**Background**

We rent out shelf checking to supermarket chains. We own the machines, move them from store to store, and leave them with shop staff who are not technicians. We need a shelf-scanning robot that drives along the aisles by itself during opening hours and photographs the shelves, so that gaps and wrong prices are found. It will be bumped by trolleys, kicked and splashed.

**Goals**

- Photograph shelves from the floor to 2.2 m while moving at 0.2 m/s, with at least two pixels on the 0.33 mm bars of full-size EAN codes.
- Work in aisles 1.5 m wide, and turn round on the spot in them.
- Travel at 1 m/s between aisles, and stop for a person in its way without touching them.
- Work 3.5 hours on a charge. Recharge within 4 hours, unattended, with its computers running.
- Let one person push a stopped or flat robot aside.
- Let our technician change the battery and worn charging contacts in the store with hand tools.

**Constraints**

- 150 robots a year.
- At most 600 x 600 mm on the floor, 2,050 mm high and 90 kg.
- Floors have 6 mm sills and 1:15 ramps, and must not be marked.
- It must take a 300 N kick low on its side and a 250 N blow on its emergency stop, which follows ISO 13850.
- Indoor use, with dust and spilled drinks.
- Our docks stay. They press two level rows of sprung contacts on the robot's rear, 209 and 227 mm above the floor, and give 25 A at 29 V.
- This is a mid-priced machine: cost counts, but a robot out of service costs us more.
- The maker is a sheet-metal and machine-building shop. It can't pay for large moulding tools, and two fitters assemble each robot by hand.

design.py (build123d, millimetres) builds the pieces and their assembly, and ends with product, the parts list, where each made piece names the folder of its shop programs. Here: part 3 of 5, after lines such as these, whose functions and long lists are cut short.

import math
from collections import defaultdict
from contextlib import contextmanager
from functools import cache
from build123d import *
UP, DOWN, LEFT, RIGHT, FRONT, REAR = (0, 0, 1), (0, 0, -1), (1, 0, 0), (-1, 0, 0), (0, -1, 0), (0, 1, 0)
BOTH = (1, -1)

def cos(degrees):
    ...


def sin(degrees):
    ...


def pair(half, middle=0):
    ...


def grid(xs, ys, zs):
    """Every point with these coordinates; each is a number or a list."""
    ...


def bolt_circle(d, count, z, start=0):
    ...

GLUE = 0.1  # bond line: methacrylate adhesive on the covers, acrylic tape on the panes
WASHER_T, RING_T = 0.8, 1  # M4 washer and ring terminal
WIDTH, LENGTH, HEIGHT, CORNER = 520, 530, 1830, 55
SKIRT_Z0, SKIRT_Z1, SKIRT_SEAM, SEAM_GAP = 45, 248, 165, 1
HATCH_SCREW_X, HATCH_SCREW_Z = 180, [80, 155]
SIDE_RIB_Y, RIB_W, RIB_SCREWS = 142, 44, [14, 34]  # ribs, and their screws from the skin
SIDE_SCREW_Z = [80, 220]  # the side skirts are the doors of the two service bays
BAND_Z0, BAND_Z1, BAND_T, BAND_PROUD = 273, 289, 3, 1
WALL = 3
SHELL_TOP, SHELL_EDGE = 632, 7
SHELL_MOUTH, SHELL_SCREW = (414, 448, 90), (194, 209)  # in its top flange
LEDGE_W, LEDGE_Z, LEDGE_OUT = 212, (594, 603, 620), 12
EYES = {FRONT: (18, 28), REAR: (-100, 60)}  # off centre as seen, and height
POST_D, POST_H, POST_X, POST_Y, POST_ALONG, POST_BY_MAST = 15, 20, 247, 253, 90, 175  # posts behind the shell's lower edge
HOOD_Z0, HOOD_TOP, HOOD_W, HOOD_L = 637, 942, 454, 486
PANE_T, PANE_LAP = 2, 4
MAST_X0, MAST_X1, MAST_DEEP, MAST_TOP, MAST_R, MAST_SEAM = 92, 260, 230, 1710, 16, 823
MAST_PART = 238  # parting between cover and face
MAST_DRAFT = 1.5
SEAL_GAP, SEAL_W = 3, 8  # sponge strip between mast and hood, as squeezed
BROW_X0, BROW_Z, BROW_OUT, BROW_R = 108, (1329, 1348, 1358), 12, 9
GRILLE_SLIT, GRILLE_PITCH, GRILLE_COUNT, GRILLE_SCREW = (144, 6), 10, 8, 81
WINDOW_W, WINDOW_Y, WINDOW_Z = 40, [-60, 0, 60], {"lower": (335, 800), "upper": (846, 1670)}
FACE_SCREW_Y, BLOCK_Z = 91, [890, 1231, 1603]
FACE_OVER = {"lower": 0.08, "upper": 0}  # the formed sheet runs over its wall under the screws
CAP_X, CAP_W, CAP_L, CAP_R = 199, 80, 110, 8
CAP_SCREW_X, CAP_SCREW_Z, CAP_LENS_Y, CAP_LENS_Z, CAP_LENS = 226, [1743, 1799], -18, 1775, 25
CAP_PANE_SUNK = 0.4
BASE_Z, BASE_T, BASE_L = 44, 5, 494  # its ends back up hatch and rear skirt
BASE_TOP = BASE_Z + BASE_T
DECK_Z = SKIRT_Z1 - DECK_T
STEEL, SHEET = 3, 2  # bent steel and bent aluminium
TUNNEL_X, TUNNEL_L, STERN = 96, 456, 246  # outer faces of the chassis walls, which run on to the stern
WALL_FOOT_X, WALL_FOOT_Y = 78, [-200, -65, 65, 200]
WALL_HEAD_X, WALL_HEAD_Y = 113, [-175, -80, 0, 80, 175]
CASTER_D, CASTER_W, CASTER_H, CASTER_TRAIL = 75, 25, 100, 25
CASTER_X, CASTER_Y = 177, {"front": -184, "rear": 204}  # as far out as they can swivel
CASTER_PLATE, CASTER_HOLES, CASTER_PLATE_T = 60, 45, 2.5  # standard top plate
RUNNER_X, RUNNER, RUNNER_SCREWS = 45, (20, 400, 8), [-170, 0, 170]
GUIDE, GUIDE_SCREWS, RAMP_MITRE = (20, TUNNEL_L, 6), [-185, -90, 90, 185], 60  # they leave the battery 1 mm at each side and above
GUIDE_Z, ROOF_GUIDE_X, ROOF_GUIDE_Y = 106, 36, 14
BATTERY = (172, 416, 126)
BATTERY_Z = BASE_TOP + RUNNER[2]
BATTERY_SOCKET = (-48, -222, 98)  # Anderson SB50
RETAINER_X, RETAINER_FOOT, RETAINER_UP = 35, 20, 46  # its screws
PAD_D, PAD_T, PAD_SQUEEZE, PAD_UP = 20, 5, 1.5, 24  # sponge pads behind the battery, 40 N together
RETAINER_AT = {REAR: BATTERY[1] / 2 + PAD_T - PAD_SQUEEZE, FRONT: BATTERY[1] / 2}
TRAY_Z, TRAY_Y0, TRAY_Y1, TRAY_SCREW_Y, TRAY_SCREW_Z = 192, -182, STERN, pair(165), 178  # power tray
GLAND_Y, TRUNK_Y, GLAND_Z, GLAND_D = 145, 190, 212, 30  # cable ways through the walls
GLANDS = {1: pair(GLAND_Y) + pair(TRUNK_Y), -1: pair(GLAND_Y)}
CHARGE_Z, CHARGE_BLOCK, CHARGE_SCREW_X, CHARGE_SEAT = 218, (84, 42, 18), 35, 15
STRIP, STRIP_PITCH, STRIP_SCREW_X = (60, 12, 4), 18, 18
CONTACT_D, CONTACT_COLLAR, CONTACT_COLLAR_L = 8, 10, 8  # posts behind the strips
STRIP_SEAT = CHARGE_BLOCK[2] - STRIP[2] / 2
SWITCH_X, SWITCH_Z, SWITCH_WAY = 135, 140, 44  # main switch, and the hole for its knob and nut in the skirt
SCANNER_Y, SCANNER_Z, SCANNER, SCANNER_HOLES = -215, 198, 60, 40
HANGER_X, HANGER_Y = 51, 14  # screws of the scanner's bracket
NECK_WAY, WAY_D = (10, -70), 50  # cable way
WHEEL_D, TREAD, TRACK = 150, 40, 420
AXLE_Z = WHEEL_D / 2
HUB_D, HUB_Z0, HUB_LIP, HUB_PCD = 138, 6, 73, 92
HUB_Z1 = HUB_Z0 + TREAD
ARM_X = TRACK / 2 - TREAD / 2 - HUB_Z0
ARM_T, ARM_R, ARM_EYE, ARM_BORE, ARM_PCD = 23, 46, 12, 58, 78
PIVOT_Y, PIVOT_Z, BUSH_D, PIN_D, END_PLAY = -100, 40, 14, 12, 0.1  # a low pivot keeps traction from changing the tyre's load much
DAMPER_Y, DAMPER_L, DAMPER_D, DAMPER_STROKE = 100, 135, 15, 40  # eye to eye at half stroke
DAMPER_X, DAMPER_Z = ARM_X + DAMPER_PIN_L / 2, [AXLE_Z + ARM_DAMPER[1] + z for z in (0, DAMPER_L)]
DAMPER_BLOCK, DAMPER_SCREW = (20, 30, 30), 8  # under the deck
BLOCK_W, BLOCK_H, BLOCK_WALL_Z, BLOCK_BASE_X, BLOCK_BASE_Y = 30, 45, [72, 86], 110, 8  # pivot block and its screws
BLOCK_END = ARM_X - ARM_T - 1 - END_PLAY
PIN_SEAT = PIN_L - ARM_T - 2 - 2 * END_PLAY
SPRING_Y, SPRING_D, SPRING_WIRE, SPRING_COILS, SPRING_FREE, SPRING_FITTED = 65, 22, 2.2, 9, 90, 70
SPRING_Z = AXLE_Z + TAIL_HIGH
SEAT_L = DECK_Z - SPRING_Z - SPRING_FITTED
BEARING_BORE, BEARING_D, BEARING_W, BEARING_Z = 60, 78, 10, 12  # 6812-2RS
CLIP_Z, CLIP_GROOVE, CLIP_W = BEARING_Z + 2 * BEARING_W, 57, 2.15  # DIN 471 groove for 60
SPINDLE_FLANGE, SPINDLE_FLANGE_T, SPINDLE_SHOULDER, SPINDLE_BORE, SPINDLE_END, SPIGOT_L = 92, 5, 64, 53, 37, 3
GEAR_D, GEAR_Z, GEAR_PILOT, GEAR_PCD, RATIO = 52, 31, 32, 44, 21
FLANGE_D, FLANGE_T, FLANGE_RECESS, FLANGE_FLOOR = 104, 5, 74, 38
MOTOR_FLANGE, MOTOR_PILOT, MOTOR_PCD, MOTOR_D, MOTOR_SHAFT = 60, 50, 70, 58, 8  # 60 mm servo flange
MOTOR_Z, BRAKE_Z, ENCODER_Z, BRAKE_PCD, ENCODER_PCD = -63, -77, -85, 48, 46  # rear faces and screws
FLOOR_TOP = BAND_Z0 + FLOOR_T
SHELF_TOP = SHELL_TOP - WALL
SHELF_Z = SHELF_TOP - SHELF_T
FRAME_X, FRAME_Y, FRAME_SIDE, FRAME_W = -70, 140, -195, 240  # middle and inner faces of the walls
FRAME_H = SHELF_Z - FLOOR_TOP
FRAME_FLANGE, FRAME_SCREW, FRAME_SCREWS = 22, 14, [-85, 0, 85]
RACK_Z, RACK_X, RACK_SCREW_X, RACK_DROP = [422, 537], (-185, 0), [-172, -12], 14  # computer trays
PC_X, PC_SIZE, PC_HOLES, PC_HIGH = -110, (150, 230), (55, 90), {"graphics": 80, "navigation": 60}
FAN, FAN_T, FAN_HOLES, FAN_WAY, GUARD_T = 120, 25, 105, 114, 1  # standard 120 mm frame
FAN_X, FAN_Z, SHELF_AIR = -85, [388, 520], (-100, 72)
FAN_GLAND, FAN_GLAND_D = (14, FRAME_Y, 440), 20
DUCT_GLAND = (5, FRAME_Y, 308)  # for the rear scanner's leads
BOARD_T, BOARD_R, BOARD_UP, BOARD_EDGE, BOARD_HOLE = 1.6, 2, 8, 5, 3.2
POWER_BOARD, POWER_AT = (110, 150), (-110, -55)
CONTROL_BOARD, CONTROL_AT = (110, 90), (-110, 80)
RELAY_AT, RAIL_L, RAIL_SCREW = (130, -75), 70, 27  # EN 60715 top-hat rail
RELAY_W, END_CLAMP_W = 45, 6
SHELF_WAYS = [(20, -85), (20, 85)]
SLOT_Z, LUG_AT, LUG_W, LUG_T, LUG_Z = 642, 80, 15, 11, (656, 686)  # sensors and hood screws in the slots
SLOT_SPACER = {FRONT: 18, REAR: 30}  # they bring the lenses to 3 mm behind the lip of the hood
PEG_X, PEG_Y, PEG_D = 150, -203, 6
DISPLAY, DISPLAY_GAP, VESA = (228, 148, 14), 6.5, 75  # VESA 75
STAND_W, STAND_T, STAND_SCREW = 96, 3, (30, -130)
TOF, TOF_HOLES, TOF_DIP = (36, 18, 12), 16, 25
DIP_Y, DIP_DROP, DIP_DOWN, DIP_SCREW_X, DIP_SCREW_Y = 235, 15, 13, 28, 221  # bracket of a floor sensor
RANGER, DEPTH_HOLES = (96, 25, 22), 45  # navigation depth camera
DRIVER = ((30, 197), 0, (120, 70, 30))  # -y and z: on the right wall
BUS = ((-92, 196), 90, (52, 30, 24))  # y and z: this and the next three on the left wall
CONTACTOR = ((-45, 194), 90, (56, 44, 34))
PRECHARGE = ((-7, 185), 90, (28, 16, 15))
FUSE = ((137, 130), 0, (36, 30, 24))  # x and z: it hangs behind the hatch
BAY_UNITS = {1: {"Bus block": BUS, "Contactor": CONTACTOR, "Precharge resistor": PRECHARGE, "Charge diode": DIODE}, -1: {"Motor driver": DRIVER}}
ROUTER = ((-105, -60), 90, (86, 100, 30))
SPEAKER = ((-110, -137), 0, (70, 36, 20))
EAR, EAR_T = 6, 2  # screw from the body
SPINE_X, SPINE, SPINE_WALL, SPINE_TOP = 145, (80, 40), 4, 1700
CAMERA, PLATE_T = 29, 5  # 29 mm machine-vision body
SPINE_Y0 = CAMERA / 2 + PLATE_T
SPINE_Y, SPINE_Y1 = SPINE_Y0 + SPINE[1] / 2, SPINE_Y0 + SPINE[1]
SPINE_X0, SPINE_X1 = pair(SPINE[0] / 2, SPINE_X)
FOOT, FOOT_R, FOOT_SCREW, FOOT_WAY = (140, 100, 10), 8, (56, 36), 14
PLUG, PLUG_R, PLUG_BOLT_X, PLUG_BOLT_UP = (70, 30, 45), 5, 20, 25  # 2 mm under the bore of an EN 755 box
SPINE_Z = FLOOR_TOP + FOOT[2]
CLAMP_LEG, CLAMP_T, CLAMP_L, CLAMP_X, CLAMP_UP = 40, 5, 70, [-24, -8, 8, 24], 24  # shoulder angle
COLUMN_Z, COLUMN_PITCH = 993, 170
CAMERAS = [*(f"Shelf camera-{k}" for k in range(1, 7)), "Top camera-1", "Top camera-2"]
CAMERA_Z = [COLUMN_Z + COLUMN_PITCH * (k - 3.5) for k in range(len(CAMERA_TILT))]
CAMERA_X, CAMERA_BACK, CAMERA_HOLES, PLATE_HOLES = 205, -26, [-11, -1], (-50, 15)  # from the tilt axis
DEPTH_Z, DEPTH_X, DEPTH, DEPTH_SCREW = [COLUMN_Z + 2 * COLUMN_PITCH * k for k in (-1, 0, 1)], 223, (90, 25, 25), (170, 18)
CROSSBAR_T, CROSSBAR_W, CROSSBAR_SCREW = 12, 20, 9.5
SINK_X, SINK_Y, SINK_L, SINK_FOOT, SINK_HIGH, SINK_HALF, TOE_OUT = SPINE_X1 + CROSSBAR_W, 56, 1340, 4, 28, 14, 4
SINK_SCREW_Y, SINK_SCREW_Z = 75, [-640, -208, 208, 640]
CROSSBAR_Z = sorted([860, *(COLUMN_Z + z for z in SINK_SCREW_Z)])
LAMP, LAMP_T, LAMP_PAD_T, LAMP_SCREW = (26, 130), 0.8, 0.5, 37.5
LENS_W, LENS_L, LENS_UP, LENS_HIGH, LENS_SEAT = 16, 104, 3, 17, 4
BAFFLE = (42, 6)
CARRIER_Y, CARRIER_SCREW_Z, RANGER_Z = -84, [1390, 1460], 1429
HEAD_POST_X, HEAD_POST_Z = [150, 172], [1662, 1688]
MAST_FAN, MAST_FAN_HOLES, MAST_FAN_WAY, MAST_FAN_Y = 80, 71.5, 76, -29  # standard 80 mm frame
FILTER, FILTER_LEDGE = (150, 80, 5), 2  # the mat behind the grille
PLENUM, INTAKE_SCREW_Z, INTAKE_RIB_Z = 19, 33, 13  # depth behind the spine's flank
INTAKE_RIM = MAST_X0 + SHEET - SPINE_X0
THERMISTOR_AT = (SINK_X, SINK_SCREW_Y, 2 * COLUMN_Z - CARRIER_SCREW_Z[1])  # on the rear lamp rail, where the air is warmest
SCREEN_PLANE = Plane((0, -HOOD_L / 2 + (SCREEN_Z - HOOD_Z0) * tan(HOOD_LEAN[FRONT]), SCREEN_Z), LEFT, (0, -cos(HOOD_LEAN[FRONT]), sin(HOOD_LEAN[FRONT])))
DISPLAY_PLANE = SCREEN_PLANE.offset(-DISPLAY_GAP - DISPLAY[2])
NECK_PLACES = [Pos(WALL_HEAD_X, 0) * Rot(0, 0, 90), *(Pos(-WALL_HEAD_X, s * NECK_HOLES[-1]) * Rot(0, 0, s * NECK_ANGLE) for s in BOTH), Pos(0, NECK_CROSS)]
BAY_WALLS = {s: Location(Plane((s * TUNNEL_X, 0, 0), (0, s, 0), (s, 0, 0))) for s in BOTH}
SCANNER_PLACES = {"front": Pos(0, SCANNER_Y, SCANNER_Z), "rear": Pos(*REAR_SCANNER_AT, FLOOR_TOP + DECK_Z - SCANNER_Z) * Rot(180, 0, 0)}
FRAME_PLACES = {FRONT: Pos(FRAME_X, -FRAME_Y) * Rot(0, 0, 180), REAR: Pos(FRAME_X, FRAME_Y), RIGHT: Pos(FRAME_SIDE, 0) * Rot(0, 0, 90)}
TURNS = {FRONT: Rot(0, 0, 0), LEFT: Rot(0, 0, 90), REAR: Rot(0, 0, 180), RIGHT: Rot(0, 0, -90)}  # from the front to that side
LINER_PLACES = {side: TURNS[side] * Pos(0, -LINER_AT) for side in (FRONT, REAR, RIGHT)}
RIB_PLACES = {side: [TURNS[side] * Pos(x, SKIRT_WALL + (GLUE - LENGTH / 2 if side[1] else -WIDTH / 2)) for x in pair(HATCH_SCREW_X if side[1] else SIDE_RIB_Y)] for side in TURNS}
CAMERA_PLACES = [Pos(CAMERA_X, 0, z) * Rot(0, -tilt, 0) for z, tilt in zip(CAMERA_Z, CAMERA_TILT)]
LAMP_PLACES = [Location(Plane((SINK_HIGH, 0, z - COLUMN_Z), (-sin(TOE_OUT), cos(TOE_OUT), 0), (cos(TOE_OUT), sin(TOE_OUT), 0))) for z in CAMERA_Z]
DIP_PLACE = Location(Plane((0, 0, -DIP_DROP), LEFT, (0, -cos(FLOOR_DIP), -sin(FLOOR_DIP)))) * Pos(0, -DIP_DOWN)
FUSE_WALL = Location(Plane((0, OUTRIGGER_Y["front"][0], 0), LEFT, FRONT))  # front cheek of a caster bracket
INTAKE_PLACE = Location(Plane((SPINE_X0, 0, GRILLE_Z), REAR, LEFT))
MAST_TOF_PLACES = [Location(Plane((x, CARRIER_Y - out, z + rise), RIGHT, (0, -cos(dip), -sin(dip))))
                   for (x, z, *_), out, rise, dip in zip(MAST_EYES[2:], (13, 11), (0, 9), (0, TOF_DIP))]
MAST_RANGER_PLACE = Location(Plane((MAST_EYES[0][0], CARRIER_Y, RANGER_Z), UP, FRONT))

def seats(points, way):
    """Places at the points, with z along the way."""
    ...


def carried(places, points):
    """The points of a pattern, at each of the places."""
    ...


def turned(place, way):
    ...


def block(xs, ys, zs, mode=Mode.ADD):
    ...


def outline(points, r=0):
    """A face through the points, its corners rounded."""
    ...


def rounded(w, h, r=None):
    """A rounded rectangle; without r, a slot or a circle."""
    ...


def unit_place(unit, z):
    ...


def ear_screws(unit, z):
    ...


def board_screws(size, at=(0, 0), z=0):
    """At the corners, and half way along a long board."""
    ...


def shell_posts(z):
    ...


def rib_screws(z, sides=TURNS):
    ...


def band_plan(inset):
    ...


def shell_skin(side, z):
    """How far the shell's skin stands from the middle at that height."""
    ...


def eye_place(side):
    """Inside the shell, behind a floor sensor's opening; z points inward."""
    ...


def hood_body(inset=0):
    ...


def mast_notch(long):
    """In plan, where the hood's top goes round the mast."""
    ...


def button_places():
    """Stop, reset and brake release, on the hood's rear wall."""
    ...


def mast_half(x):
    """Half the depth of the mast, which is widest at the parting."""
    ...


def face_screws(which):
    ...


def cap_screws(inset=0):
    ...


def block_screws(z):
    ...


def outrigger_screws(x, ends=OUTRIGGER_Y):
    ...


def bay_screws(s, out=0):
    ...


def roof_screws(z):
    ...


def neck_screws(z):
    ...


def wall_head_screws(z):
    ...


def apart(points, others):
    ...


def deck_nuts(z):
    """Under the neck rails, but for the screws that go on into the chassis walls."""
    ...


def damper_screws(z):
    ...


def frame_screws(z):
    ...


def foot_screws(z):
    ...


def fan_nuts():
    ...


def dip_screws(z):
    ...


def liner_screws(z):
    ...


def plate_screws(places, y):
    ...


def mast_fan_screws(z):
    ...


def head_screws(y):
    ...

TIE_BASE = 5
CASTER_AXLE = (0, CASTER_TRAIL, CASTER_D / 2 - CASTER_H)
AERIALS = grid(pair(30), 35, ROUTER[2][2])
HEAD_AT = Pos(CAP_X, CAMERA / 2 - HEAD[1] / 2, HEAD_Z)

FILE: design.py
def make_mast_seal():
    """Stuck round the mast cover where the hood meets it, so that spills run off outside."""
    side = [(x, mast_half(x)) for x in (MAST_X0, MAST_PART)]
    foot = Plane.XY.offset(MAST_SEAM + 2 * SEAM_GAP)
    with BuildPart() as seal:
        extrude(foot * mast_notch(140), amount=HOOD_TOP - MAST_SEAM)
        extrude(foot * outline(side + [(x, -y) for x, y in side[::-1]], MAST_R), amount=HOOD_TOP - MAST_SEAM, mode=Mode.SUBTRACT)
        add(hood_body(), mode=Mode.INTERSECT)
        add(hood_body(SEAL_W), mode=Mode.SUBTRACT)
    return seal.part


def make_band_strip():
    with BuildPart() as strip:
        extrude(band_plan(BAND_T + GLUE), amount=8)
        extrude(band_plan(BAND_T + 2), amount=8, mode=Mode.SUBTRACT)
        block(pair(5, 80), (0, LENGTH), (0, 8), Mode.SUBTRACT)
    return strip.part

# ================================================================ Assembly
class Build:
    """Each copy's place, body and joins, in the order of assembly."""

    def __init__(self):
        self.places, self.bodies, self.joins, self.order = defaultdict(list), defaultdict(list, chassis=[]), [], []
        self.body, self.ties = "chassis", {}

    def copy(self, piece, place, body=None):
        self.places[piece].append(place)
        name = f"{piece}-{len(self.places[piece])}"
        self.bodies[body or self.body].append(name)
        return name

    def put(self, piece, places, way=UP, travel=60, join=None, **how):
        """One step: copies of a piece that come from the same way; join is (copy, kind)."""
        names = [self.copy(piece, place) for place in (places if isinstance(places, list) else [places])]
        self.order.append({"put": names, **(how or {"from": way, "travel": travel})})
        self.joins += [[name, *join] for name in names if join]
        return names[0]

    def unit(self, parts, way=UP, travel=60):
        """The parts of one bought unit, as (piece, place, body)."""
        names = [self.copy(*part) for part in parts]
        self.order.append({"put": names, "from": way, "travel": travel})
        return names

    def fit(self, piece, points, way, at=Location(), travel=10, join=None):
        return self.put(piece, [at * seat for seat in seats(points, way)], turned(at, way), travel, join)

    def screws(self, kind, d, length, points, way, at=Location()):
        # Screws without a lock nut carry a nylon locking patch to DIN 267-28
        return self.fit(f"{kind} screw M{d}x{length}", points, way, at, length + 2)

    def clinch(self, d, host, points, way, at=Location()):
        self.fit(f"Clinch nut M{d}", points, way, at, 5, (host, "press"))

    def inserts(self, host, points, way, at=Location()):
        self.fit("Insert M4", points, way, at, join=(host, "press"))  # knurled and melted in

    def tie_mounts(self, host, way, along, **points):
        for name, point in points.items():
            self.ties[name] = (self.put("Tie mount", Location(Plane(point, along, way)), way, 8, (host, "glue")), point, way, along)

    @contextmanager
    def group(self, name, way=UP, travel=100, **how):
        outer, self.order = self.order, []
        yield
        self.order = outer + [{"group": name, "steps": self.order}, {"put": [f"@{name}"], **(how or {"from": way, "travel": travel})}]

    def copies(self, piece, shape):
        return [place * shape for place in self.places[piece]]


SIDES = {"left": 1, "right": -1}
CASTERS = {f"{end} {side}": (s * CASTER_X, y, CASTER_H) for end, y in CASTER_Y.items() for side, s in SIDES.items()}
SPRING_X = ARM_X - ARM_T / 2
MAST_TIE_X, MAST_TIE_Z = 120, [CAMERA_Z[2] - 70 + COLUMN_PITCH / 2 * k for k in range(11)]
MAST_TIES = grid(MAST_TIE_X, SPINE_Y0, MAST_TIE_Z) + [(168, SPINE_Y0, 1632)]  # the last stands beside the fan
MOTOR_TIE = (55, 138)


def axle(s):
    return Location(Plane((s * ARM_X, 0, AXLE_Z), REAR, (s, 0, 0)))


def build_chassis(b):
    b.put("Base plate", Pos(0, 0, BASE_Z))
    b.put("Battery runner", [Pos(x, 0, BASE_TOP) for x in pair(RUNNER_X)])
    b.screws("Sunk", 4, 12, grid(pair(RUNNER_X), RUNNER_SCREWS, BATTERY_Z), UP)
    b.fit("Droop buffer", grid([SPRING_X, -SPRING_X], SPRING_Y, BASE_TOP), UP)
    for side, s in SIDES.items():
        at = Rot(0, 0, 90 - 90 * s)
        with b.group(f"{side} wall", UP, 40):
            wall = b.put(f"{side.capitalize()} chassis wall", Location())
            b.clinch(6, wall, grid(s * WALL_HEAD_X, WALL_HEAD_Y, DECK_Z - STEEL), DOWN)
            b.clinch(6, wall, outrigger_screws(s * (TUNNEL_X - STEEL)), (-s, 0, 0))
            bracket, _ = (b.put(piece, Pos(0, y) * at * Pos(TUNNEL_X, 0, CASTER_H), (s, 0, 0)) for piece, y in zip(("Caster bracket", f"Rear {side} bracket"), CASTER_Y.values()))
            if side == "left":
                b.clinch(4, bracket, ear_screws(FUSE, -STEEL), DOWN, FUSE_WALL)
                b.tie_mounts(wall, LEFT, REAR, battery_minus=(TUNNEL_X, -195, 182), dock_plus=(TUNNEL_X, 85, 208), charging=(TUNNEL_X, 95, 182))
            b.screws("Button", 6, 10, outrigger_screws(s * (TUNNEL_X + STEEL)), (s, 0, 0))
            b.put("Pivot block", Pos(0, PIVOT_Y) * at * Pos(TUNNEL_X, 0, BASE_TOP), (s, 0, 0))
            b.screws("Button", 6, 16, grid(s * (TUNNEL_X - STEEL), PIVOT_Y, BLOCK_WALL_Z), (-s, 0, 0))
            b.put("Battery guide", at * Location(Plane((TUNNEL_X - STEEL, 0, GUIDE_Z), UP, RIGHT)), (-s, 0, 0))
            b.screws("Sunk", 4, 10, grid(TUNNEL_X - STEEL - GUIDE[2], GUIDE_SCREWS, GUIDE_Z), RIGHT, at)
            b.tie_mounts(wall, (s, 0, 0), REAR, **{f"{side}_wall": (s * TUNNEL_X, *MOTOR_TIE)})
        b.screws("Button", 5, 8, grid(WALL_FOOT_X, WALL_FOOT_Y, BASE_TOP + STEEL), UP, at)
    for name, point in CASTERS.items():
        at = Pos(point)
        b.unit([("Caster plate", at, "chassis"), ("Caster fork", at, f"{name} fork"), ("Caster wheel", at * Pos(CASTER_AXLE) * Rot(0, 90, 0), f"{name} caster")], DOWN)
        holes = pair(CASTER_HOLES / 2)
        b.screws("Button", 6, 16, grid(holes, holes, -CASTER_PLATE_T), DOWN, at)
        b.fit("Lock nut M6", grid(holes, holes, STEEL), UP, at, 14)
    b.put("Main fuse", FUSE_WALL * unit_place(FUSE, 0), FRONT)
    b.screws("Button", 4, 8, ear_screws(FUSE, EAR_T), UP, FUSE_WALL)
    b.put("Main switch", Location(Plane((SWITCH_X, STERN - STEEL, SWITCH_Z), RIGHT, REAR)), path=[(0, -25, 0), (0, 0, 60)])
    b.fit("Panel nut", [(SWITCH_X, STERN, SWITCH_Z)], REAR, travel=25)


def build_drive(b, side):
    s = SIDES[side]
    at, out, inward = axle(s), (s, 0, 0), (-s, 0, 0)
    arm_body, wheel_body, rotor_body = f"{side} arm", f"{side} wheel", f"{side} rotor"
    with b.group(f"{side} drive", out, 150):
        b.body = arm_body
        arm = b.put("Swing arm", Location(Plane((s * SPRING_X + ARM_T / 2, 0, AXLE_Z), REAR, LEFT)))
        b.fit("Pivot bush", [(s * ARM_X, PIVOT_Y, PIVOT_Z)], out, travel=12, join=(arm, "press"))
        b.fit("Pivot bush", [(s * (ARM_X - ARM_T), PIVOT_Y, PIVOT_Z)], inward, travel=12, join=(arm, "press"))
        b.fit("Buffer", [(s * SPRING_X, SPRING_Y, SPRING_Z)], UP)
        b.put("Spindle", at, out)
        b.screws("Sunk", 5, 16, bolt_circle(ARM_PCD, 6, SPINDLE_FLANGE_T), UP, at)
        with b.group(f"{side} gear motor", inward):
            _, sun, _ = b.unit([("Reducer case", at, arm_body), ("Reducer sun", at, rotor_body), ("Reducer carrier", at, wheel_body)])
            motor = at * Rot(0, 0, 45 - 45 * s)  # its leads point up and forward
            # Brake and encoder go on while the shaft's free front end stands on an anvil, so that no force passes the motor's bearings
            with b.group(f"{side} motor", inward, 60):
                _, rotor = b.unit([("Motor stator", motor, arm_body), ("Motor rotor", motor, rotor_body)], inward)
                _, brake_disc = b.unit([("Brake", motor, arm_body), ("Brake disc", motor * Pos(0, 0, MOTOR_Z - 6), rotor_body)], inward)
                b.screws("Button", 3, 20, bolt_circle(BRAKE_PCD, 3, BRAKE_Z, 30), DOWN, motor)
                _, code_disc = b.unit([("Encoder", motor, arm_body), ("Encoder disc", motor * Pos(0, 0, BRAKE_Z - 5), rotor_body)], inward)
                b.screws("Button", 3, 6, bolt_circle(ENCODER_PCD, 2, BRAKE_Z - 2, 60), DOWN, motor)
            b.screws("Button", 4, 10, bolt_circle(MOTOR_PCD, 4, -GEAR_Z - 5, 45), DOWN, motor)
            # The sun grips the shaft with its clamping collar, brake hub and code disc with their set screws
            b.joins += [[part, rotor, "press"] for part in (sun, brake_disc, code_disc)]
        b.screws("Sunk", 4, 12, bolt_circle(GEAR_PCD, 4, SPINDLE_END), UP, at)
        with b.group(f"{side} hub", out):
            b.body = wheel_body
            hub = b.put("Hub", at)
            b.put("Tyre", at * Pos(0, 0, HUB_Z0 + TREAD / 2), out, join=(hub, "overmould"))
            for z in (BEARING_Z, BEARING_Z + BEARING_W):
                _, ring = b.unit([("Bearing inner", at * Pos(0, 0, z), arm_body), ("Bearing outer", at * Pos(0, 0, z), wheel_body)], out)
                b.joins.append([ring, hub, "press"])
        b.unit([("Circlip", at * Pos(0, 0, CLIP_Z), arm_body)], out)
        b.put("Key", at * Pos(0, 0, FLANGE_FLOOR + 0.5), path=[(0, 5, 0), (s * 30, 0, 0)])
        b.put("Drive flange", at, out)
        b.screws("Button", 5, 16, bolt_circle(HUB_PCD, 6, HUB_Z1 + FLANGE_T), UP, at)
    b.body = "chassis"
    b.fit("Pivot screw", [(s * (BLOCK_END - PIN_SEAT), PIVOT_Y, PIVOT_Z)], out, travel=60)
    b.put("Spring", Pos(s * SPRING_X, SPRING_Y, SPRING_Z), UP, 100)


def build_power(b):
    with b.group("power tray"):
        tray = b.put("Power tray", Pos(0, 0, TRAY_Z))
        for s in BOTH:
            b.clinch(4, tray, grid(s * (TUNNEL_X - STEEL - SHEET), TRAY_SCREW_Y, TRAY_SCREW_Z), (-s, 0, 0))
        b.clinch(4, tray, roof_screws(TRAY_Z), UP)
        b.put("Battery guide", [Location(Plane((x, ROOF_GUIDE_Y, TRAY_Z - SHEET), RIGHT, DOWN)) for x in pair(ROOF_GUIDE_X)], DOWN)
        b.screws("Sunk", 4, 10, roof_screws(TRAY_Z - SHEET - GUIDE[2]), DOWN)
        at, posts = Location(Plane((0, TRAY_Y1, CHARGE_Z), LEFT, REAR)), grid(pair(STRIP_SCREW_X), pair(STRIP_PITCH / 2), -END_PLAY)
        b.clinch(4, tray, grid(pair(CHARGE_SCREW_X), 0, -SHEET), DOWN, at)
        with b.group("charging contacts", REAR, 30):
            insulator = b.put("Charge block", at)
            b.put("Contact post", [at * Pos(point) for point in posts], FRONT, 20, (insulator, "press"))  # knurled and melted in
            b.put("Charge strip", [at * Pos(0, y, STRIP_SEAT) for y in pair(STRIP_PITCH / 2)], REAR)
            b.screws("Sunk", 4, 12, [(x, y, STRIP_SEAT + STRIP[2]) for x, y, _ in posts], UP, at)
            # These clamp the ring terminals of the dock leads, which go on at the bench
            b.screws("Button", 4, 8, [(x, y, z - CONTACT_COLLAR_L - RING_T) for x, y, z in posts if x * y > 0], DOWN, at)
        b.screws("Button", 4, 20, grid(pair(CHARGE_SCREW_X), 0, CHARGE_SEAT), UP, at)
        b.tie_mounts(tray, UP, REAR, tray_front=(60, -90, TRAY_Z), tray_middle=(60, 0, TRAY_Z), tray_rear=(60, 90, TRAY_Z))
        b.tie_mounts(tray, UP, LEFT, cross_front=(-10, -171, TRAY_Z), cross_rear=(-20, GLAND_Y, TRAY_Z), signal_front=(-5, -148, TRAY_Z), signal_right=(-48, -128, TRAY_Z))
    for s in BOTH:
        b.fit("Washer M4", grid(s * TUNNEL_X, TRAY_SCREW_Y, TRAY_SCREW_Z), (s, 0, 0))
        b.screws("Button", 4, 8, grid(s * (TUNNEL_X + WASHER_T), TRAY_SCREW_Y, TRAY_SCREW_Z), (s, 0, 0))
        b.fit("Wall grommet", grid(s * (TUNNEL_X - STEEL), GLANDS[s], GLAND_Z), (s, 0, 0))
        for piece, unit in BAY_UNITS[s].items():
            b.put(piece, BAY_WALLS[s] * unit_place(unit, 0), (s, 0, 0), WIDTH / 2 - TUNNEL_X)
        b.screws("Button", 4, 6, bay_screws(s, EAR_T), (s, 0, 0))
    for side, y in RETAINER_AT.items():
        at = TURNS[side] * Pos(0, -y, BASE_TOP)
        if side == FRONT:
            b.put("Battery", Pos(0, 0, BATTERY_Z), FRONT, BASE_L)
        retainer = b.put("Battery retainer", at, side)
        if side == REAR:
            b.put("Battery pad", [at * seat for seat in seats(grid(pair(RETAINER_X), 0, PAD_UP), FRONT)], FRONT, 10, (retainer, "glue"))
        b.screws("Button", 5, 8, grid(pair(RETAINER_X), -RETAINER_FOOT, STEEL), UP, at)
    b.screws("Button", 6, 12, grid(pair(RETAINER_X), -STEEL, RETAINER_UP), FRONT, at)


def build_scanner(b, end):
    at = SCANNER_PLACES[end]
    with b.group(f"{end} scanner", turned(at, DOWN)):
        b.put("Scanner bracket", at)
        b.put("Laser scanner", at, turned(at, UP))
        b.screws("Button", 3, 6, grid(pair(SCANNER_HOLES / 2), pair(SCANNER_HOLES / 2), -SHEET), DOWN, at)
    b.screws("Button", 4, 8, grid(pair(HANGER_X), pair(HANGER_Y), DECK_Z - SCANNER_Z - SHEET), DOWN, at)


def build_deck(b):
    with b.group("deck"):
        deck = b.put("Deck", Pos(0, 0, DECK_Z))
        b.clinch(6, deck, deck_nuts(DECK_Z), DOWN)
        b.put("Spring seat", [Pos(s * SPRING_X, SPRING_Y, DECK_Z - SEAT_L) for s in BOTH], DOWN)
        b.screws("Button", 6, 16, grid(pair(SPRING_X), SPRING_Y, SKIRT_Z1), UP)
        b.put("Damper block", [Pos(s * (ARM_X - DAMPER_BLOCK[0] / 2), DAMPER_Y, DECK_Z) for s in BOTH], DOWN)
        b.screws("Button", 5, 16, damper_screws(SKIRT_Z1), UP)
        build_scanner(b, "front")
        b.fit("Deck grommet", [(*NECK_WAY, DECK_Z)], UP)
    b.screws("Button", 6, 12, apart(wall_head_screws(SKIRT_Z1), neck_screws(SKIRT_Z1)), UP)
    for side, s in SIDES.items():
        at = Pos(s * DAMPER_X, DAMPER_Y, DAMPER_Z[0])
        b.unit([("Damper tube", at, f"{side} damper"), ("Damper rod", at, f"{side} piston")], (s, 0, 0), 80)
        for body, z in zip((f"{side} arm", "chassis"), DAMPER_Z):
            b.body = body
            b.fit("Damper screw", [(s * ARM_X, DAMPER_Y, z)], (s, 0, 0), travel=25)
    b.put("Neck rail", [Pos(0, 0, SKIRT_Z1) * place for place in NECK_PLACES])
    with b.group("body floor"):
        floor = b.put("Body floor", Pos(0, 0, BAND_Z0))
        b.fit("Dowel", grid(pair(FOOT_SCREW[0], SPINE_X), SPINE_Y, BAND_Z0), UP, join=(floor, "press"))
        b.put("Mast foot", Pos(SPINE_X, SPINE_Y, FLOOR_TOP))
        b.screws("Sunk", 6, 16, foot_screws(BAND_Z0), DOWN)
        b.fit("Floor grommet", [(*NECK_WAY, BAND_Z0)], UP)
    b.screws("Sunk", 6, 45, neck_screws(FLOOR_TOP), UP)


def build_body(b):
    for piece, size, at in (("Power board", POWER_BOARD, POWER_AT), ("Control board", CONTROL_BOARD, CONTROL_AT)):
        b.fit("Spacer", board_screws(size, at, FLOOR_TOP), UP)
        b.put(piece, Pos(*at, FLOOR_TOP + BOARD_UP))
        b.screws("Button", 3, 6, board_screws(size, at, FLOOR_TOP + BOARD_UP + BOARD_T), UP)
    rail = b.put("Relay rail", Pos(*RELAY_AT, FLOOR_TOP))
    b.screws("Button", 4, 6, grid(RELAY_AT[0], pair(RAIL_SCREW, RELAY_AT[1]), FLOOR_TOP + 1), UP)
    b.put("Safety relay", Pos(*RELAY_AT, FLOOR_TOP), join=(rail, "snap"))
    b.put("End clamp", [Pos(RELAY_AT[0], y, FLOOR_TOP) for y in pair((RELAY_W + END_CLAMP_W) / 2, RELAY_AT[1])], join=(rail, "snap"))
    b.fit("Shell post", shell_posts(FLOOR_TOP), UP)
    b.screws("Button", 4, 25, shell_posts(FLOOR_TOP + POST_H), UP)
    b.tie_mounts("Body floor-1", UP, LEFT, lamp_front=(130, -28, FLOOR_TOP), lamp_rear=(130, 102, FLOOR_TOP), lamp_root=(20, 45, FLOOR_TOP), riser=(48, -120, FLOOR_TOP))
    b.tie_mounts("Body floor-1", UP, REAR, band=(70, 175, FLOOR_TOP), rear_field=(10, 75, FLOOR_TOP))
    for side, place in FRAME_PLACES.items():
        at = Pos(0, 0, FLOOR_TOP) * place
        with b.group(f"frame wall {len(b.order)}"):
            wall = b.put("Fan wall" if side == REAR else "Frame wall", at)
            b.clinch(4, wall, grid(FRAME_SCREWS, FRAME_SCREW, FRAME_H - SHEET), DOWN, at)
            if side == REAR:
                b.clinch(4, wall, fan_nuts(), FRONT, at)
                b.fit("Frame grommet", [FAN_GLAND], REAR)
                b.fit("Duct grommet", [DUCT_GLAND], REAR)
                b.tie_mounts(wall, FRONT, UP, upper_fan=(2, FRAME_Y, 365), lan_low=(44, FRAME_Y, 360), lan_high=(44, FRAME_Y, 502))
            if side != RIGHT:
                end = "front" if side == FRONT else "rear"
                b.tie_mounts(wall, (0, -side[1], 0), UP, **{f"{end}_{k}": (25, side[1] * FRAME_Y, z) for k, z in enumerate((380, 480, 560) if side == FRONT else (380, 480))})
        b.screws("Button", 4, 8, grid(FRAME_SCREWS, FRAME_SCREW, SHEET), UP, at)
    build_scanner(b, "rear")
    for which, z in zip(PC_HIGH, RACK_Z):
        with b.group(f"{which} computer", LEFT, 250):
            tray = b.put("Computer tray", Pos(PC_X, 0, z))
            for s in BOTH:
                b.clinch(4, tray, grid(RACK_SCREW_X, s * (FRAME_Y - SHEET), z - RACK_DROP), (0, -s, 0))
            b.put(f"{which.capitalize()} computer", Pos(PC_X, 0, z))
            b.screws("Button", 4, 8, grid(pair(PC_HOLES[0], PC_X), pair(PC_HOLES[1]), z - SHEET), DOWN)
        for s in BOTH:
            b.screws("Button", 4, 8, grid(RACK_SCREW_X, s * (FRAME_Y + SHEET), z - RACK_DROP), (0, s, 0))
    for piece, out in (("Fan", 0), ("Fan guard", FAN_T)):
        b.put(piece, [Location(Plane((FAN_X, FRAME_Y + SHEET + out, z), LEFT, REAR)) for z in FAN_Z], REAR)
    b.screws("Button", 4, 30, fan_nuts(), REAR, Pos(FRAME_X, FRAME_Y + SHEET + FAN_T + GUARD_T, FLOOR_TOP))


def build_shelf(b):
    with b.group("shelf"):
        shelf = b.put("Shelf", Pos(0, 0, SHELF_Z))
        for end, side in (("front", FRONT), ("rear", REAR)):
            at = TURNS[side] * Pos(EYES[side][0], -DIP_Y, SHELF_Z)
            with b.group(f"{end} floor sensor", DOWN):
                b.put("Floor sensor bracket", at)
                b.put("Flight sensor", at * DIP_PLACE * TURNS[side], turned(at * DIP_PLACE, UP))
                b.screws("Button", 3, 6, grid(pair(TOF_HOLES / 2), 0, -SHEET), DOWN, at * DIP_PLACE)
        b.screws("Button", 4, 6, dip_screws(SHELF_Z - SHEET), DOWN)
        b.fit("Shelf grommet", [(*at, SHELF_Z) for at in SHELF_WAYS], UP)
    b.screws("Sunk", 4, 12, frame_screws(SHELF_TOP), UP)
    for side, piece, holes in ((FRONT, "Navigation camera", DEPTH_HOLES), (REAR, "Flight sensor", TOF_HOLES)):
        at = LINER_PLACES[side] * Location(Plane((0, 0, SLOT_Z), LEFT, FRONT))
        with b.group(f"slot with {piece.lower()}"):
            liner = b.put("Slot liner", Pos(0, 0, SHELF_TOP) * LINER_PLACES[side])
            if side == REAR:
                b.clinch(4, liner, grid(pair(LUG_AT), 0, -SHEET), DOWN, at)
            with b.group(f"{piece.lower()} on spacers", side):
                b.put(piece, at * Pos(0, 0, SLOT_SPACER[side]))
                b.fit(f"Spacer M3x{SLOT_SPACER[side]}", grid(pair(holes / 2), 0, SLOT_SPACER[side]), DOWN, at)
            b.screws("Button", 3, 6, grid(pair(holes / 2), 0, -SHEET), DOWN, at)
    liner = b.put("Slot liner", Pos(0, 0, SHELF_TOP) * LINER_PLACES[RIGHT])
    b.clinch(4, liner, grid(pair(LUG_AT), SHEET, SLOT_Z), REAR, LINER_PLACES[RIGHT])
    b.screws("Button", 4, 6, liner_screws(SHELF_TOP + SHEET), UP)
    b.tie_mounts(shelf, UP, REAR, stop_front=(58, -20, SHELF_TOP), stop_rear=(58, 90, SHELF_TOP))
    for piece, unit in (("Router", ROUTER), ("Loudspeaker", SPEAKER)):
        b.put(piece, unit_place(unit, SHELF_TOP))
        b.screws("Button", 4, 6, ear_screws(unit, SHELF_TOP + EAR_T), UP)
    b.fit("Aerial", AERIALS, UP, unit_place(ROUTER, SHELF_TOP))
    with b.group("screen"):
        b.put("Screen stand", Pos(0, STAND_SCREW[1], SHELF_TOP))
        b.put("Display", Location(DISPLAY_PLANE), FRONT)
        b.screws("Button", 4, 8, grid(pair(VESA / 2), pair(VESA / 2), -STAND_T), DOWN, Location(DISPLAY_PLANE))
    b.screws("Button", 4, 8, grid(pair(STAND_SCREW[0]), STAND_SCREW[1], SHELF_TOP + STAND_T), UP)


def build_mast(b):
    with b.group("mast", path=[(0, 0, 50), (250, 0, 0)]):
        spine = b.put("Spine", Pos(SPINE_X, SPINE_Y, SPINE_Z))
        b.tie_mounts(spine, FRONT, UP, **{f"mast_{k}": point for k, point in enumerate(MAST_TIES)})
        b.tie_mounts(spine, FRONT, UP, fan_high=(MAST_TIE_X, SPINE_Y0, 500), fan_low=(MAST_TIE_X, SPINE_Y0, 365))
        for k, (camera, at) in enumerate(zip(CAMERAS, CAMERA_PLACES), 1):
            with b.group(f"camera {k}", FRONT):
                b.put("Camera plate", at * Location(Plane((0, SPINE_Y0, 0), LEFT, FRONT)))
                b.put(camera.split("-")[0], at, FRONT)
                b.screws("Button", 3, 10, grid(CAMERA_HOLES, SPINE_Y0, 0), REAR, at)
        b.screws("Button", 4, 10, plate_screws(CAMERA_PLACES, SPINE_Y0 - PLATE_T), FRONT)
        for k, z in enumerate(DEPTH_Z, 1):
            with b.group(f"depth camera {k}", FRONT):
                b.put("Depth bracket", Pos(DEPTH_X, 0, z))
                b.put("Depth camera", Location(Plane((DEPTH_X, 0, z), UP, LEFT)), LEFT)
                b.screws("Button", 3, 6, grid(DEPTH_X - SHEET, 0, pair(DEPTH_HOLES / 2, z)), RIGHT)
            b.screws("Button", 4, 8, grid(DEPTH_SCREW[0], SPINE_Y0 - SHEET, pair(DEPTH_SCREW[1], z)), FRONT)
        with b.group("camera head", FRONT):
            b.put("Head post", Location(Plane((CAP_X, SPINE_Y0, MAST_TOP), LEFT, FRONT)))
            b.put("Camera head", HEAD_AT, FRONT)
            b.screws("Button", 4, 10, head_screws(SPINE_Y0), REAR)
        b.screws("Button", 4, 10, grid(HEAD_POST_X, SPINE_Y0 - PLATE_T, HEAD_POST_Z), FRONT)
        with b.group("mast fan", RIGHT):
            box = b.put("Intake box", INTAKE_PLACE)
            b.inserts(box, mast_fan_screws(PLENUM), UP, INTAKE_PLACE)
            b.inserts(box, grid(pair(GRILLE_SCREW), 0, INTAKE_RIM), DOWN, INTAKE_PLACE)
            b.put("Mast fan", INTAKE_PLACE * Pos(MAST_FAN_Y, 0, PLENUM), LEFT)
            b.screws("Button", 4, 30, mast_fan_screws(PLENUM + FAN_T), UP, INTAKE_PLACE)
        b.screws("Sunk", 4, 12, grid(SPINE_Y, pair(INTAKE_SCREW_Z), INTAKE_RIM + FILTER[2]), DOWN, INTAKE_PLACE)
        b.put("Crossbar", [Pos(SPINE_X1, 0, z) for z in CROSSBAR_Z], LEFT, 80)
        b.screws("Sunk", 4, 25, grid(SINK_X, pair(CROSSBAR_SCREW, SPINE_Y), CROSSBAR_Z), LEFT)
        for s in BOTH:
            at = Pos(SINK_X, s * SINK_Y, COLUMN_Z) * Rot(90 - 90 * s, 0, 0)
            rail = b.put("Lamp rail", at, LEFT)
            b.screws("Button", 4, 12, grid(SINK_FOOT, SINK_SCREW_Y - SINK_Y, SINK_SCREW_Z), LEFT, at)
            normal = turned(LAMP_PLACES[0], UP)
            b.put("Lamp pad", [at * place for place in LAMP_PLACES], LEFT)
            b.put("Lamp board", [at * place * Pos(0, 0, LAMP_PAD_T) * Rot(0, 0, 90 - 90 * s) for place in LAMP_PLACES[::s]], LEFT)
            b.put("Lamp lens", [at * place * Pos(0, 0, LAMP_PAD_T + LAMP_T) for place in LAMP_PLACES], LEFT)
            b.screws("Button", 3, 10, carried(LAMP_PLACES, grid(0, pair(LAMP_SCREW), LAMP_PAD_T + LAMP_T + LENS_SEAT)), normal, at)
            b.put("Baffle", at * Location(Plane((MAST_X1 - WALL - PANE_T - 1 - BAFFLE[0] / 2 - SINK_X, -SINK_HALF, 0), LEFT, FRONT)), LEFT, join=(rail, "glue"))
        b.put("Thermistor", Location(Plane(THERMISTOR_AT, DOWN, RIGHT)), RIGHT, 15)
        b.screws("Button", 4, 6, [THERMISTOR_AT], RIGHT, Pos(-RING_T, 0))
        with b.group("mast sensors", FRONT):
            b.put("Sensor carrier", Pos(SINK_X, CARRIER_Y, RANGER_Z))
            b.put("Navigation camera", MAST_RANGER_PLACE, FRONT)
            b.screws("Button", 3, 8, grid(pair(DEPTH_HOLES / 2), 0, -3), DOWN, MAST_RANGER_PLACE)
            for at in MAST_TOF_PLACES:
                b.put("Flight sensor", at, turned(at, UP))
                b.screws("Button", 3, 12, grid(pair(TOF_HOLES / 2), 0, -8), DOWN, at)
        b.screws("Button", 4, 10, grid(SINK_X - 5, -SINK_SCREW_Y, CARRIER_SCREW_Z), RIGHT)
    b.screws("Button", 8, 25, grid(pair(PLUG_BOLT_X, SPINE_X), SPINE_Y1, SPINE_Z + PLUG_BOLT_UP), REAR)
    at = Pos(SPINE_X, SPINE_Y1, SHELF_TOP)
    b.put("Shoulder angle", at, REAR, 30)
    for way, holes in ((UP, grid(CLAMP_X, CLAMP_UP, CLAMP_T)), (REAR, grid(CLAMP_X, CLAMP_T, CLAMP_UP))):
        for piece, under in (("Washer M4", 0), ("Button screw M4x10", WASHER_T)):
            b.fit(piece, holes, way, at * Pos(Vector(way) * under), 60)


def build_ribs(b, name, side, panel_screws, panel=None):
    for k, place in enumerate(RIB_PLACES[side], 1):
        at = Pos(0, 0, DECK_Z) * place
        with b.group(f"{name} rib {k}", turned(at, REAR) if panel else side):
            rib = b.put("Rear rib" if side == REAR else "Skirt rib", at, join=panel and (panel, "glue"))
            b.clinch(4, rib, grid(0, RIB_SCREWS, -SHEET), DOWN, at)
            if panel_screws:
                b.clinch(4, rib, grid(0, SHEET, panel_screws), REAR, place)

def build_covers(b):
    for name, side, panel_screws in (("front", FRONT, HATCH_SCREW_Z), ("rear", REAR, None)):
        with b.group(f"{name} skirt", side, 120):
            build_ribs(b, name, side, panel_screws, b.put(f"{name.capitalize()} skirt", TURNS[side]))
        b.screws("Button", 4, 12, rib_screws(SKIRT_Z1, [side]), UP)
    for name, side in (("left", LEFT), ("right", RIGHT)):
        build_ribs(b, name, side, SIDE_SCREW_Z)
        b.screws("Button", 4, 12, rib_screws(SKIRT_Z1, [side]), UP)
        b.put("Side skirt", TURNS[side] * Pos(0, -WIDTH / 2), side)
        b.screws("Sunk", 4, 12, grid(pair(SIDE_RIB_Y), -WIDTH / 2, SIDE_SCREW_Z), FRONT, TURNS[side])
    b.put("Hatch", Location(), FRONT)
    b.screws("Sunk", 4, 12, grid(pair(HATCH_SCREW_X), -LENGTH / 2, HATCH_SCREW_Z), FRONT)
    for side in (FRONT, REAR):
        b.put("Light band", Pos(0, 0, BAND_Z0) * TURNS[side], UP, 20, ("Body floor-1", "glue"), path=[(0, 0, 10), (0, side[1] * 300, 0)])
    b.put("Band strip", Pos(0, 0, FLOOR_TOP), join=("Light band-1", "glue"), in_place="wound")  # laid in from the reel, lit face on clear tape
    b.joins.append(["Band strip-1", "Light band-2", "glue"])

    with b.group("mast cover", RIGHT, 200):
        cover = b.put("Mast cover", Location())
        for s in BOTH:
            for z in BLOCK_Z:
                at = Pos(MAST_X1 - WALL, s * FACE_SCREW_Y, z) * Rot(90 - 90 * s, 0, 0)
                b.inserts(b.put("Cover block", at, (0, -s, 0), 20, (cover, "glue")), [(0, 0, 0)], LEFT, at)
        b.put("Mast ledge", Pos(BROW_X0, -mast_half(BROW_X0) - GLUE, BROW_Z[0]) * Rot(0, 0, -MAST_DRAFT), FRONT, join=(cover, "glue"))
    for which, (z0, z1) in WINDOW_Z.items():
        with b.group(f"{which} mast face", LEFT):
            face = b.put(f"{which.capitalize()} mast face", Location())
            panes = [Location(Plane((MAST_X1 - WALL - GLUE, y, (z0 + z1) / 2), FRONT, RIGHT)) for y in WINDOW_Y]
            b.put(f"{which.capitalize()} pane", panes, RIGHT, 80, (face, "glue"))
        b.screws("Button", 4, 10, face_screws(which), LEFT, Pos(FACE_OVER[which], 0))
    b.put("Filter mat", INTAKE_PLACE * Pos(0, 0, INTAKE_RIM), RIGHT)
    b.put("Grille", INTAKE_PLACE * Pos(0, 0, INTAKE_RIM), RIGHT)
    b.screws("Button", 4, 8, grid(pair(GRILLE_SCREW), 0, INTAKE_RIM - SHEET), DOWN, INTAKE_PLACE)
    b.put("Mast seal", Location(), RIGHT, 130, (cover, "glue"))
    with b.group("cap", UP, 130):
        cap = b.put("Cap", Pos(CAP_X, 0, MAST_TOP))
        for way, out in ((LEFT, CAP_W / 2), (RIGHT, CAP_W / 2), (UP, HEIGHT - CAP_LENS_Z)):
            b.fit("Cap pane", [Vector(CAP_X, CAP_LENS_Y, CAP_LENS_Z) + Vector(way) * (out - CAP_PANE_SUNK)], way, join=(cap, "glue"))
    b.screws("Button", 3, 10, cap_screws(-0.02), FRONT)

    with b.group("shell", path=[(0, 0, 600), (-550, 0, 0)]):
        shell = b.put("Shell", Location())
        b.put("Front ledge", Pos(0, -shell_skin(FRONT, LEDGE_Z[0]) - GLUE, LEDGE_Z[0]), FRONT, join=(shell, "glue"))
        for side in (FRONT, REAR):
            b.put("Eye pane", eye_place(side), turned(eye_place(side), UP), 20, (shell, "glue"))
    b.screws("Button", 4, 8, grid(pair(SHELL_SCREW[0]), pair(SHELL_SCREW[1]), SHELL_TOP), UP)
    with b.group("hood", path=[(0, 0, 250), (-550, 0, 0)]):
        hood = b.put("Hood", Location())
        for piece, side, x in (("Rear lug", REAR, LUG_AT), ("Side lug", RIGHT, LUG_AT), ("Hood peg", FRONT, PEG_X)):
            b.put(piece, [LINER_PLACES[side] * Pos(along, 0, SHELF_TOP) for along in pair(x)], (-side[0], -side[1], 0), join=(hood, "glue"))
        b.put("Screen pane", Location(SCREEN_PLANE.offset(-WALL - GLUE - PANE_T)), REAR, join=(hood, "glue"))
        behind = (0, 0, -WALL - GLUE - SHEET)
        inside = button_places()[0] * Pos(behind)
        with b.group("button plate", FRONT, 60):
            plate = b.put("Button plate", inside, join=(hood, "glue"))
            b.tie_mounts(plate, turned(inside, DOWN), LEFT, hood=carried([inside], [(-95, 32, 0)])[0])
        for piece, at in zip(("Stop button", "Reset button", "Release switch"), button_places()):
            b.put(piece, at, turned(at, UP))
            b.fit("Panel nut", [behind], DOWN, at, 50)
    for side in (REAR, RIGHT):
        b.screws("Button", 4, 16, grid(pair(LUG_AT), -LUG_T, SLOT_Z), FRONT, LINER_PLACES[side])


def build():
    b = Build()
    build_chassis(b)
    b.screws("Button", 6, 16, block_screws(BASE_Z), DOWN)
    for side in SIDES:
        build_drive(b, side)
    for stage in (build_power, build_deck, build_body, build_shelf, build_mast, build_covers):
        stage(b)
    return b


# ================================================================ Wiring
# Mouths of the sockets: width, height, depth; the battery plugs have one for each pole
MOUTH = {"USB-A": (13, 6, 12), "USB-C": (9, 3.5, 7), "RJ45": (12, 6.8, 13), "HDMI": (15, 5, 9), "barrel": (6, 6, 10), "SB50": (17, 16.5, 15),
         "XT60": (7, 8.5, 8), "MR30": (12, 6, 6), "Micro-Fit 2x3": (10.5, 7.5, 6), "Micro-Fit 2x6": (19.5, 7.5, 6), "JST PH 2": (6, 5, 5), "JST PH 3": (8, 5, 5),
         "JST PH 4": (10, 5, 5), "JST PH 7": (16, 5, 5), "JST XH 2": (7.5, 6, 6), "JST XH 4": (12.5, 6, 6), "JST XH 5": (15, 6, 6), "pluggable 5.08 2": (11, 9, 8), "ferrule": (13, 4, 2),
         **{f"pluggable 3.81 {pins}": (3.81 * pins + 0.5, 7.5, 7) for pins in range(2, 9)}}
LEAD_WAY = (-cos(45), sin(45), 0)
FAN_CORES = [("AUX12", 1, 1, "red"), ("FAN-", 2, 2, "black")]
RESET_CORES = [("S33", 1, 5, "blue"), ("S34", 2, 6, "blue")]
CORE_COLOURS = ["white", "brown", "green", "yellow", "grey", "pink", "blue", "red"]  # DIN 47100


def radial_lead(d, z):
    return "lead", (d / 2 * LEAD_WAY[0], d / 2 * LEAD_WAY[1], z), LEAD_WAY, UP


def port(by, y, z):
    return by, (PC_SIZE[0] / 2, y, z), LEFT, REAR


def on_top(unit, by, x, y=0):
    """On the face of a bay's unit that looks at the door."""
    return by, (x, y, unit[2][2]), UP, REAR


CAMERA_SOCKET = {"USB": ("USB-C", (CAMERA_BACK, 0, 0), RIGHT, REAR)}
CONTACT_BLOCK = {name: ("ferrule", (0, y, -45), DOWN, LEFT) for name, y in zip(("link", "lead"), pair(4))}  # the two sides of three contacts

# Sockets of the bought units, in their own coordinates: kind, mouth, way out, row of pins
SOCKETS = {
    "Battery": {"out": ("SB50", BATTERY_SOCKET, LEFT, UP), "signals": ("Micro-Fit 2x3", (68, -BATTERY[1] / 2, 80), FRONT, LEFT)},
    "Main fuse": {"in": ("ferrule", (-9, 15, 16), REAR, LEFT), "out": ("ferrule", (9, 15, 16), REAR, LEFT)},
    "Main switch": {"poles": ("ferrule", (0, 8, -30), DOWN, LEFT), "charge": ("ferrule", (0, -8, -30), DOWN, LEFT)},  # charge: the battery side's second clamp
    "Release switch": CONTACT_BLOCK,
    "Charge diode": {name: ("ferrule", (x, -15, 12), FRONT, LEFT) for name, x in zip(("out", "in"), pair(12))},
    "Bus block": {name: on_top(BUS, "ferrule", 10 * k - 20) for k, name in enumerate(("minus", "plus", "dock", "body", "drives"))},
    "Contactor": {"in": on_top(CONTACTOR, "ferrule", 22, 10), "out": on_top(CONTACTOR, "ferrule", 6, 10),
                  "link": on_top(CONTACTOR, "ferrule", 6, -10), "coil": on_top(CONTACTOR, "JST XH 4", -18)},  # link: the load side's second clamp
    "Precharge resistor": {name: on_top(PRECHARGE, "ferrule", x) for name, x in zip(("in", "out"), pair(8))},
    "Motor driver": {"power": on_top(DRIVER, "XT60", 48, -22), "battery": on_top(DRIVER, "JST XH 5", 50, 0), "speed": on_top(DRIVER, "JST PH 7", 5, 12),
                     "CAN": on_top(DRIVER, "JST PH 3", 20, 12), "enable": on_top(DRIVER, "JST PH 4", 34, 4), "logic": on_top(DRIVER, "JST XH 2", 34, 22),
                     **{f"{side} {name}": (by, (-DRIVER[2][0] / 2, -s * 22, z), RIGHT, REAR) for side, s in SIDES.items() for name, by, z in (("motor", "MR30", 9), ("signals", "Micro-Fit 2x6", 23))}},
    "Motor stator": {"phases": radial_lead(MOTOR_D, MOTOR_Z + 17), "Hall": radial_lead(MOTOR_D, MOTOR_Z + 5)},
    "Brake": {"lead": radial_lead(MOTOR_D - 2, BRAKE_Z + 8)},
    "Encoder": {"lead": radial_lead(36, ENCODER_Z + 4)},
    "Laser scanner": {name: ("lead", (x, SCANNER / 2, 30), REAR, LEFT) for name, x in (("data", 8), ("field", 20))},
    "Safety relay": {name: (f"pluggable 3.81 {pins}", (-49.5, y, 20 + 17 * row), RIGHT, REAR)
                     for name, pins, y, row in (("contactor", 5, -10, 0), ("outputs", 4, 12, 0), ("supply", 4, 12, 1), ("front", 8, 0, 2), ("speed", 7, 0, 3), ("rear", 8, 0, 4),
                                                ("stop", 4, 10, 5), ("reset", 2, -12, 5))},
    "Graphics computer": {"power": port("pluggable 5.08 2", -102, 15), "LAN": port("RJ45", -78, 50), "trigger": port("JST PH 2", 100, 15),
                          **{f"USB{k + 1}": port("USB-A", 20 * (k % 4) - 30, 14 + 20 * (k // 4)) for k in range(12)}},
    "Navigation computer": {"power": port("pluggable 5.08 2", -105, 12), "scanner": port("RJ45", -88, 12), "LAN": port("RJ45", -62, 36), "HDMI": port("HDMI", -84, 36),
                            "sound": port("USB-A", -105, 42), "CAN": port("JST PH 3", 100, 12), "rear scanner": port("RJ45", 100, 38),
                            **{f"USB{k + 1}": port("USB-A", y, z) for k, (y, z) in enumerate(((-20, 14), (0, 14), (20, 14), (-42, 14), (-40, 36), (55, 14), (75, 36)))}},
    "Router": {"LAN1": ("RJ45", (-22, -50, 18), FRONT, LEFT), "LAN2": ("RJ45", (-5, -50, 18), FRONT, LEFT), "power": ("barrel", (-36, -50, 18), FRONT, LEFT)},
    "Loudspeaker": {"lead": ("lead", (35, 10, 14), LEFT, REAR)},
    "Display": {"HDMI": ("HDMI", (68, -30, 0), DOWN, LEFT), "power": ("barrel", (92, -45, 0), DOWN, LEFT)},
    "Fan": {"lead": ("lead", (FAN / 2, 20, 14), LEFT, REAR)},
    "Mast fan": {"lead": ("lead", (20, -MAST_FAN / 2, 14), FRONT, LEFT)},
    "Band strip": {"lead": ("lead", (66, LENGTH / 2 + BAND_PROUD - BAND_T - 2, 4), FRONT, LEFT)},
    "Thermistor": {"lead": ("lead", (16, 0, 2), LEFT, REAR)},
    "Stop button": CONTACT_BLOCK,
    "Reset button": {"contacts": ("ferrule", (0, 0, -35), DOWN, LEFT)},
    "Shelf camera": CAMERA_SOCKET,
    "Top camera": CAMERA_SOCKET,
    "Depth camera": {"USB": ("USB-C", (-37, 0, 0), DOWN, REAR)},
    "Navigation camera": {"USB": ("USB-C", (34, RANGER[1] / 2, 4), REAR, LEFT)},
    "Flight sensor": {"USB": ("USB-C", (TOF[0] / 2, 0, 5), LEFT, REAR)},
    "Camera head": {"USB": ("USB-C", (0, 15, 0), DOWN, REAR)},
}


def with_sockets(piece, shape):
    with BuildPart() as unit:
        add(shape)
        for by, at, out, row in SOCKETS[piece].values():
            if by in MOUTH:
                w, h, deep = MOUTH[by]
                for x in pair(w / 2 + 0.5) if by in ("SB50", "XT60") else [0]:
                    extrude(Plane(at, row, out) * Pos(x, 0) * rounded(w, h, 0 if w == h else 0.8), amount=-deep, mode=Mode.SUBTRACT)
    return unit.part


# Free lengths from each plug or tie to the next, in the order of the runs
FREE = {
    "Battery lead": [190, 160, 135], "Switch loop": [255, 91, 91, 225, 285, 275, 180], "Dock lead": [225, 41], "Charging lead": [51, 150], "Drive supply": [65, 215, 285, 230],
    "Precharge link": [70], "Body supply": [425], "Battery signals": [200, 200, 220, 40], "Left drive": [150, 150, 145, 160, 285, 155, 75, 70],
    "Right drive": [150, 150, 145, 160, 160, 165], "Drive signals": [155, 165, 55, 80, 65, 50, 75, 100, 115, 250], "Contactor lead": [365, 35, 80], "Front field": [230],
    "Rear field": [120, 220], "Relay supply": [205, 225], "Stop circuit": [95, 270, 115, 50, 90, 220], "Hood lead": [135, 100, 205, 485], "Key link": [95],
    "Power loom": [140, 105, 85, 150, 235, 275, 95, 105, 115, 135, 240], "Upper fan lead": [180, 195], "Control loom": [175, 105, 150, 190, 105, 110],
    "Board link": [130], "Band lead": [90, 210], "Graphics LAN": [250], "Navigation LAN": [130], "Rear scanner LAN": [150, 144, 125], "Screen cable": [235], "Sound cable": [190], "Front camera cable": [290],
    "Front floor cable": [270], "Rear floor cable": [315], "Rear slot cable": [310], "Shelf camera-1 USB cable": [185], "Shelf camera-2 USB cable": [240],
    "Depth camera-1 USB cable": [305],
    "Camera loom": [86, 86, 86, 86, 86, 86, 86, 86, 86, 86, 130, 95, 305, 90, 290, 165, 285, 80, 285, 160, 285, 165, 270, 150, 265, 145, 265, 95, 265, 175, 205, 200, 200, 195,
                    200, 95, 175, 140, 250],
    "Lamp feed": [110, 135, 160, 150, 145, 135, 265], "Lamp link": [40],
}


def harness(b, name, after, runs, wires=(), cables=(), bundle=4, cover=None, tails=(), forks=(), **more):
    """A run lists sockets ("Fan-1 lead"), connectors of boards ("Power board-1 J2"), ties, forks, and points on the way.

    Tails are threaded up the neck as deck and floor go on, and are plugged once the body's electrics stand.
    """
    holds = {fork: {"at": at, "along": along} for fork, at, along in forks}
    ends, free, laid = dict(more), iter(FREE.get(name.rstrip("0123456789 "), ())), []
    for run in runs:
        laid.append([])
        for k, stop in enumerate(run, 1):
            laid[-1] += [stop, next(free, 0)] if isinstance(stop, str) and k < len(run) else [stop]
            if stop in b.ties:
                mount, point, way, along = b.ties[stop]
                across = bundle[stop] if isinstance(bundle, dict) else bundle
                holds[stop] = {"tie": mount, "at": tuple(Vector(point) + Vector(way) * (TIE_BASE + across / 2)), "along": along}
            elif isinstance(stop, str) and stop not in more and stop not in holds:
                piece, rest = stop.split("-", 1)
                number, socket = rest.split(" ", 1)
                copy, place = f"{piece}-{number}", b.places[piece][int(number) - 1]
                if piece in SOCKETS:
                    by, at, out, row = SOCKETS[piece][socket]
                    ends[stop] = {"on": copy, "by": by, "at": carried([place], [at])[0], "out": turned(place, out), "row": turned(place, row)}
                    ends[stop] |= {"keyed": "coding pins"} if by.startswith("pluggable") else {}
                else:
                    ends[stop] = {"board": copy, "ref": socket, "keyed": "label"}
    for tail in tails:
        (ends | holds)[tail]["after"] = "Safety relay-1"
    return {"name": name, "after": after, "ends": ends, "holds": holds, "runs": [{"via": run, "cover": cover} for run in laid] if cover else laid,
            "wires": list(wires), "cables": list(cables)}


def leads(a, z, size, amps, *cores):
    """Single wires between two ends; a core is (net, pin, pin, colour)."""
    return [[net, f"{a}.{first}", f"{z}.{last}", f"{size} {colour}", amps] for net, first, last, colour in cores]


def cable(kind, d, a, z, amps, *cores):
    return {"kind": kind, "d": d, "from": a, "to": z, **({"cores": [[net, str(first), str(last), colour, amps] for net, first, last, colour in cores]} if cores else {"amps": amps})}


def inline(by, at, out, other):
    """One half of a plug pair between two harnesses."""
    return {"by": by, "at": at, "out": out, "row": REAR if out[0] else LEFT, "mates": other}


RISER_AT, HOOD_PLUG_AT = (90, -120, FLOOR_TOP + 7), (58, 145, SHELF_TOP + 8)
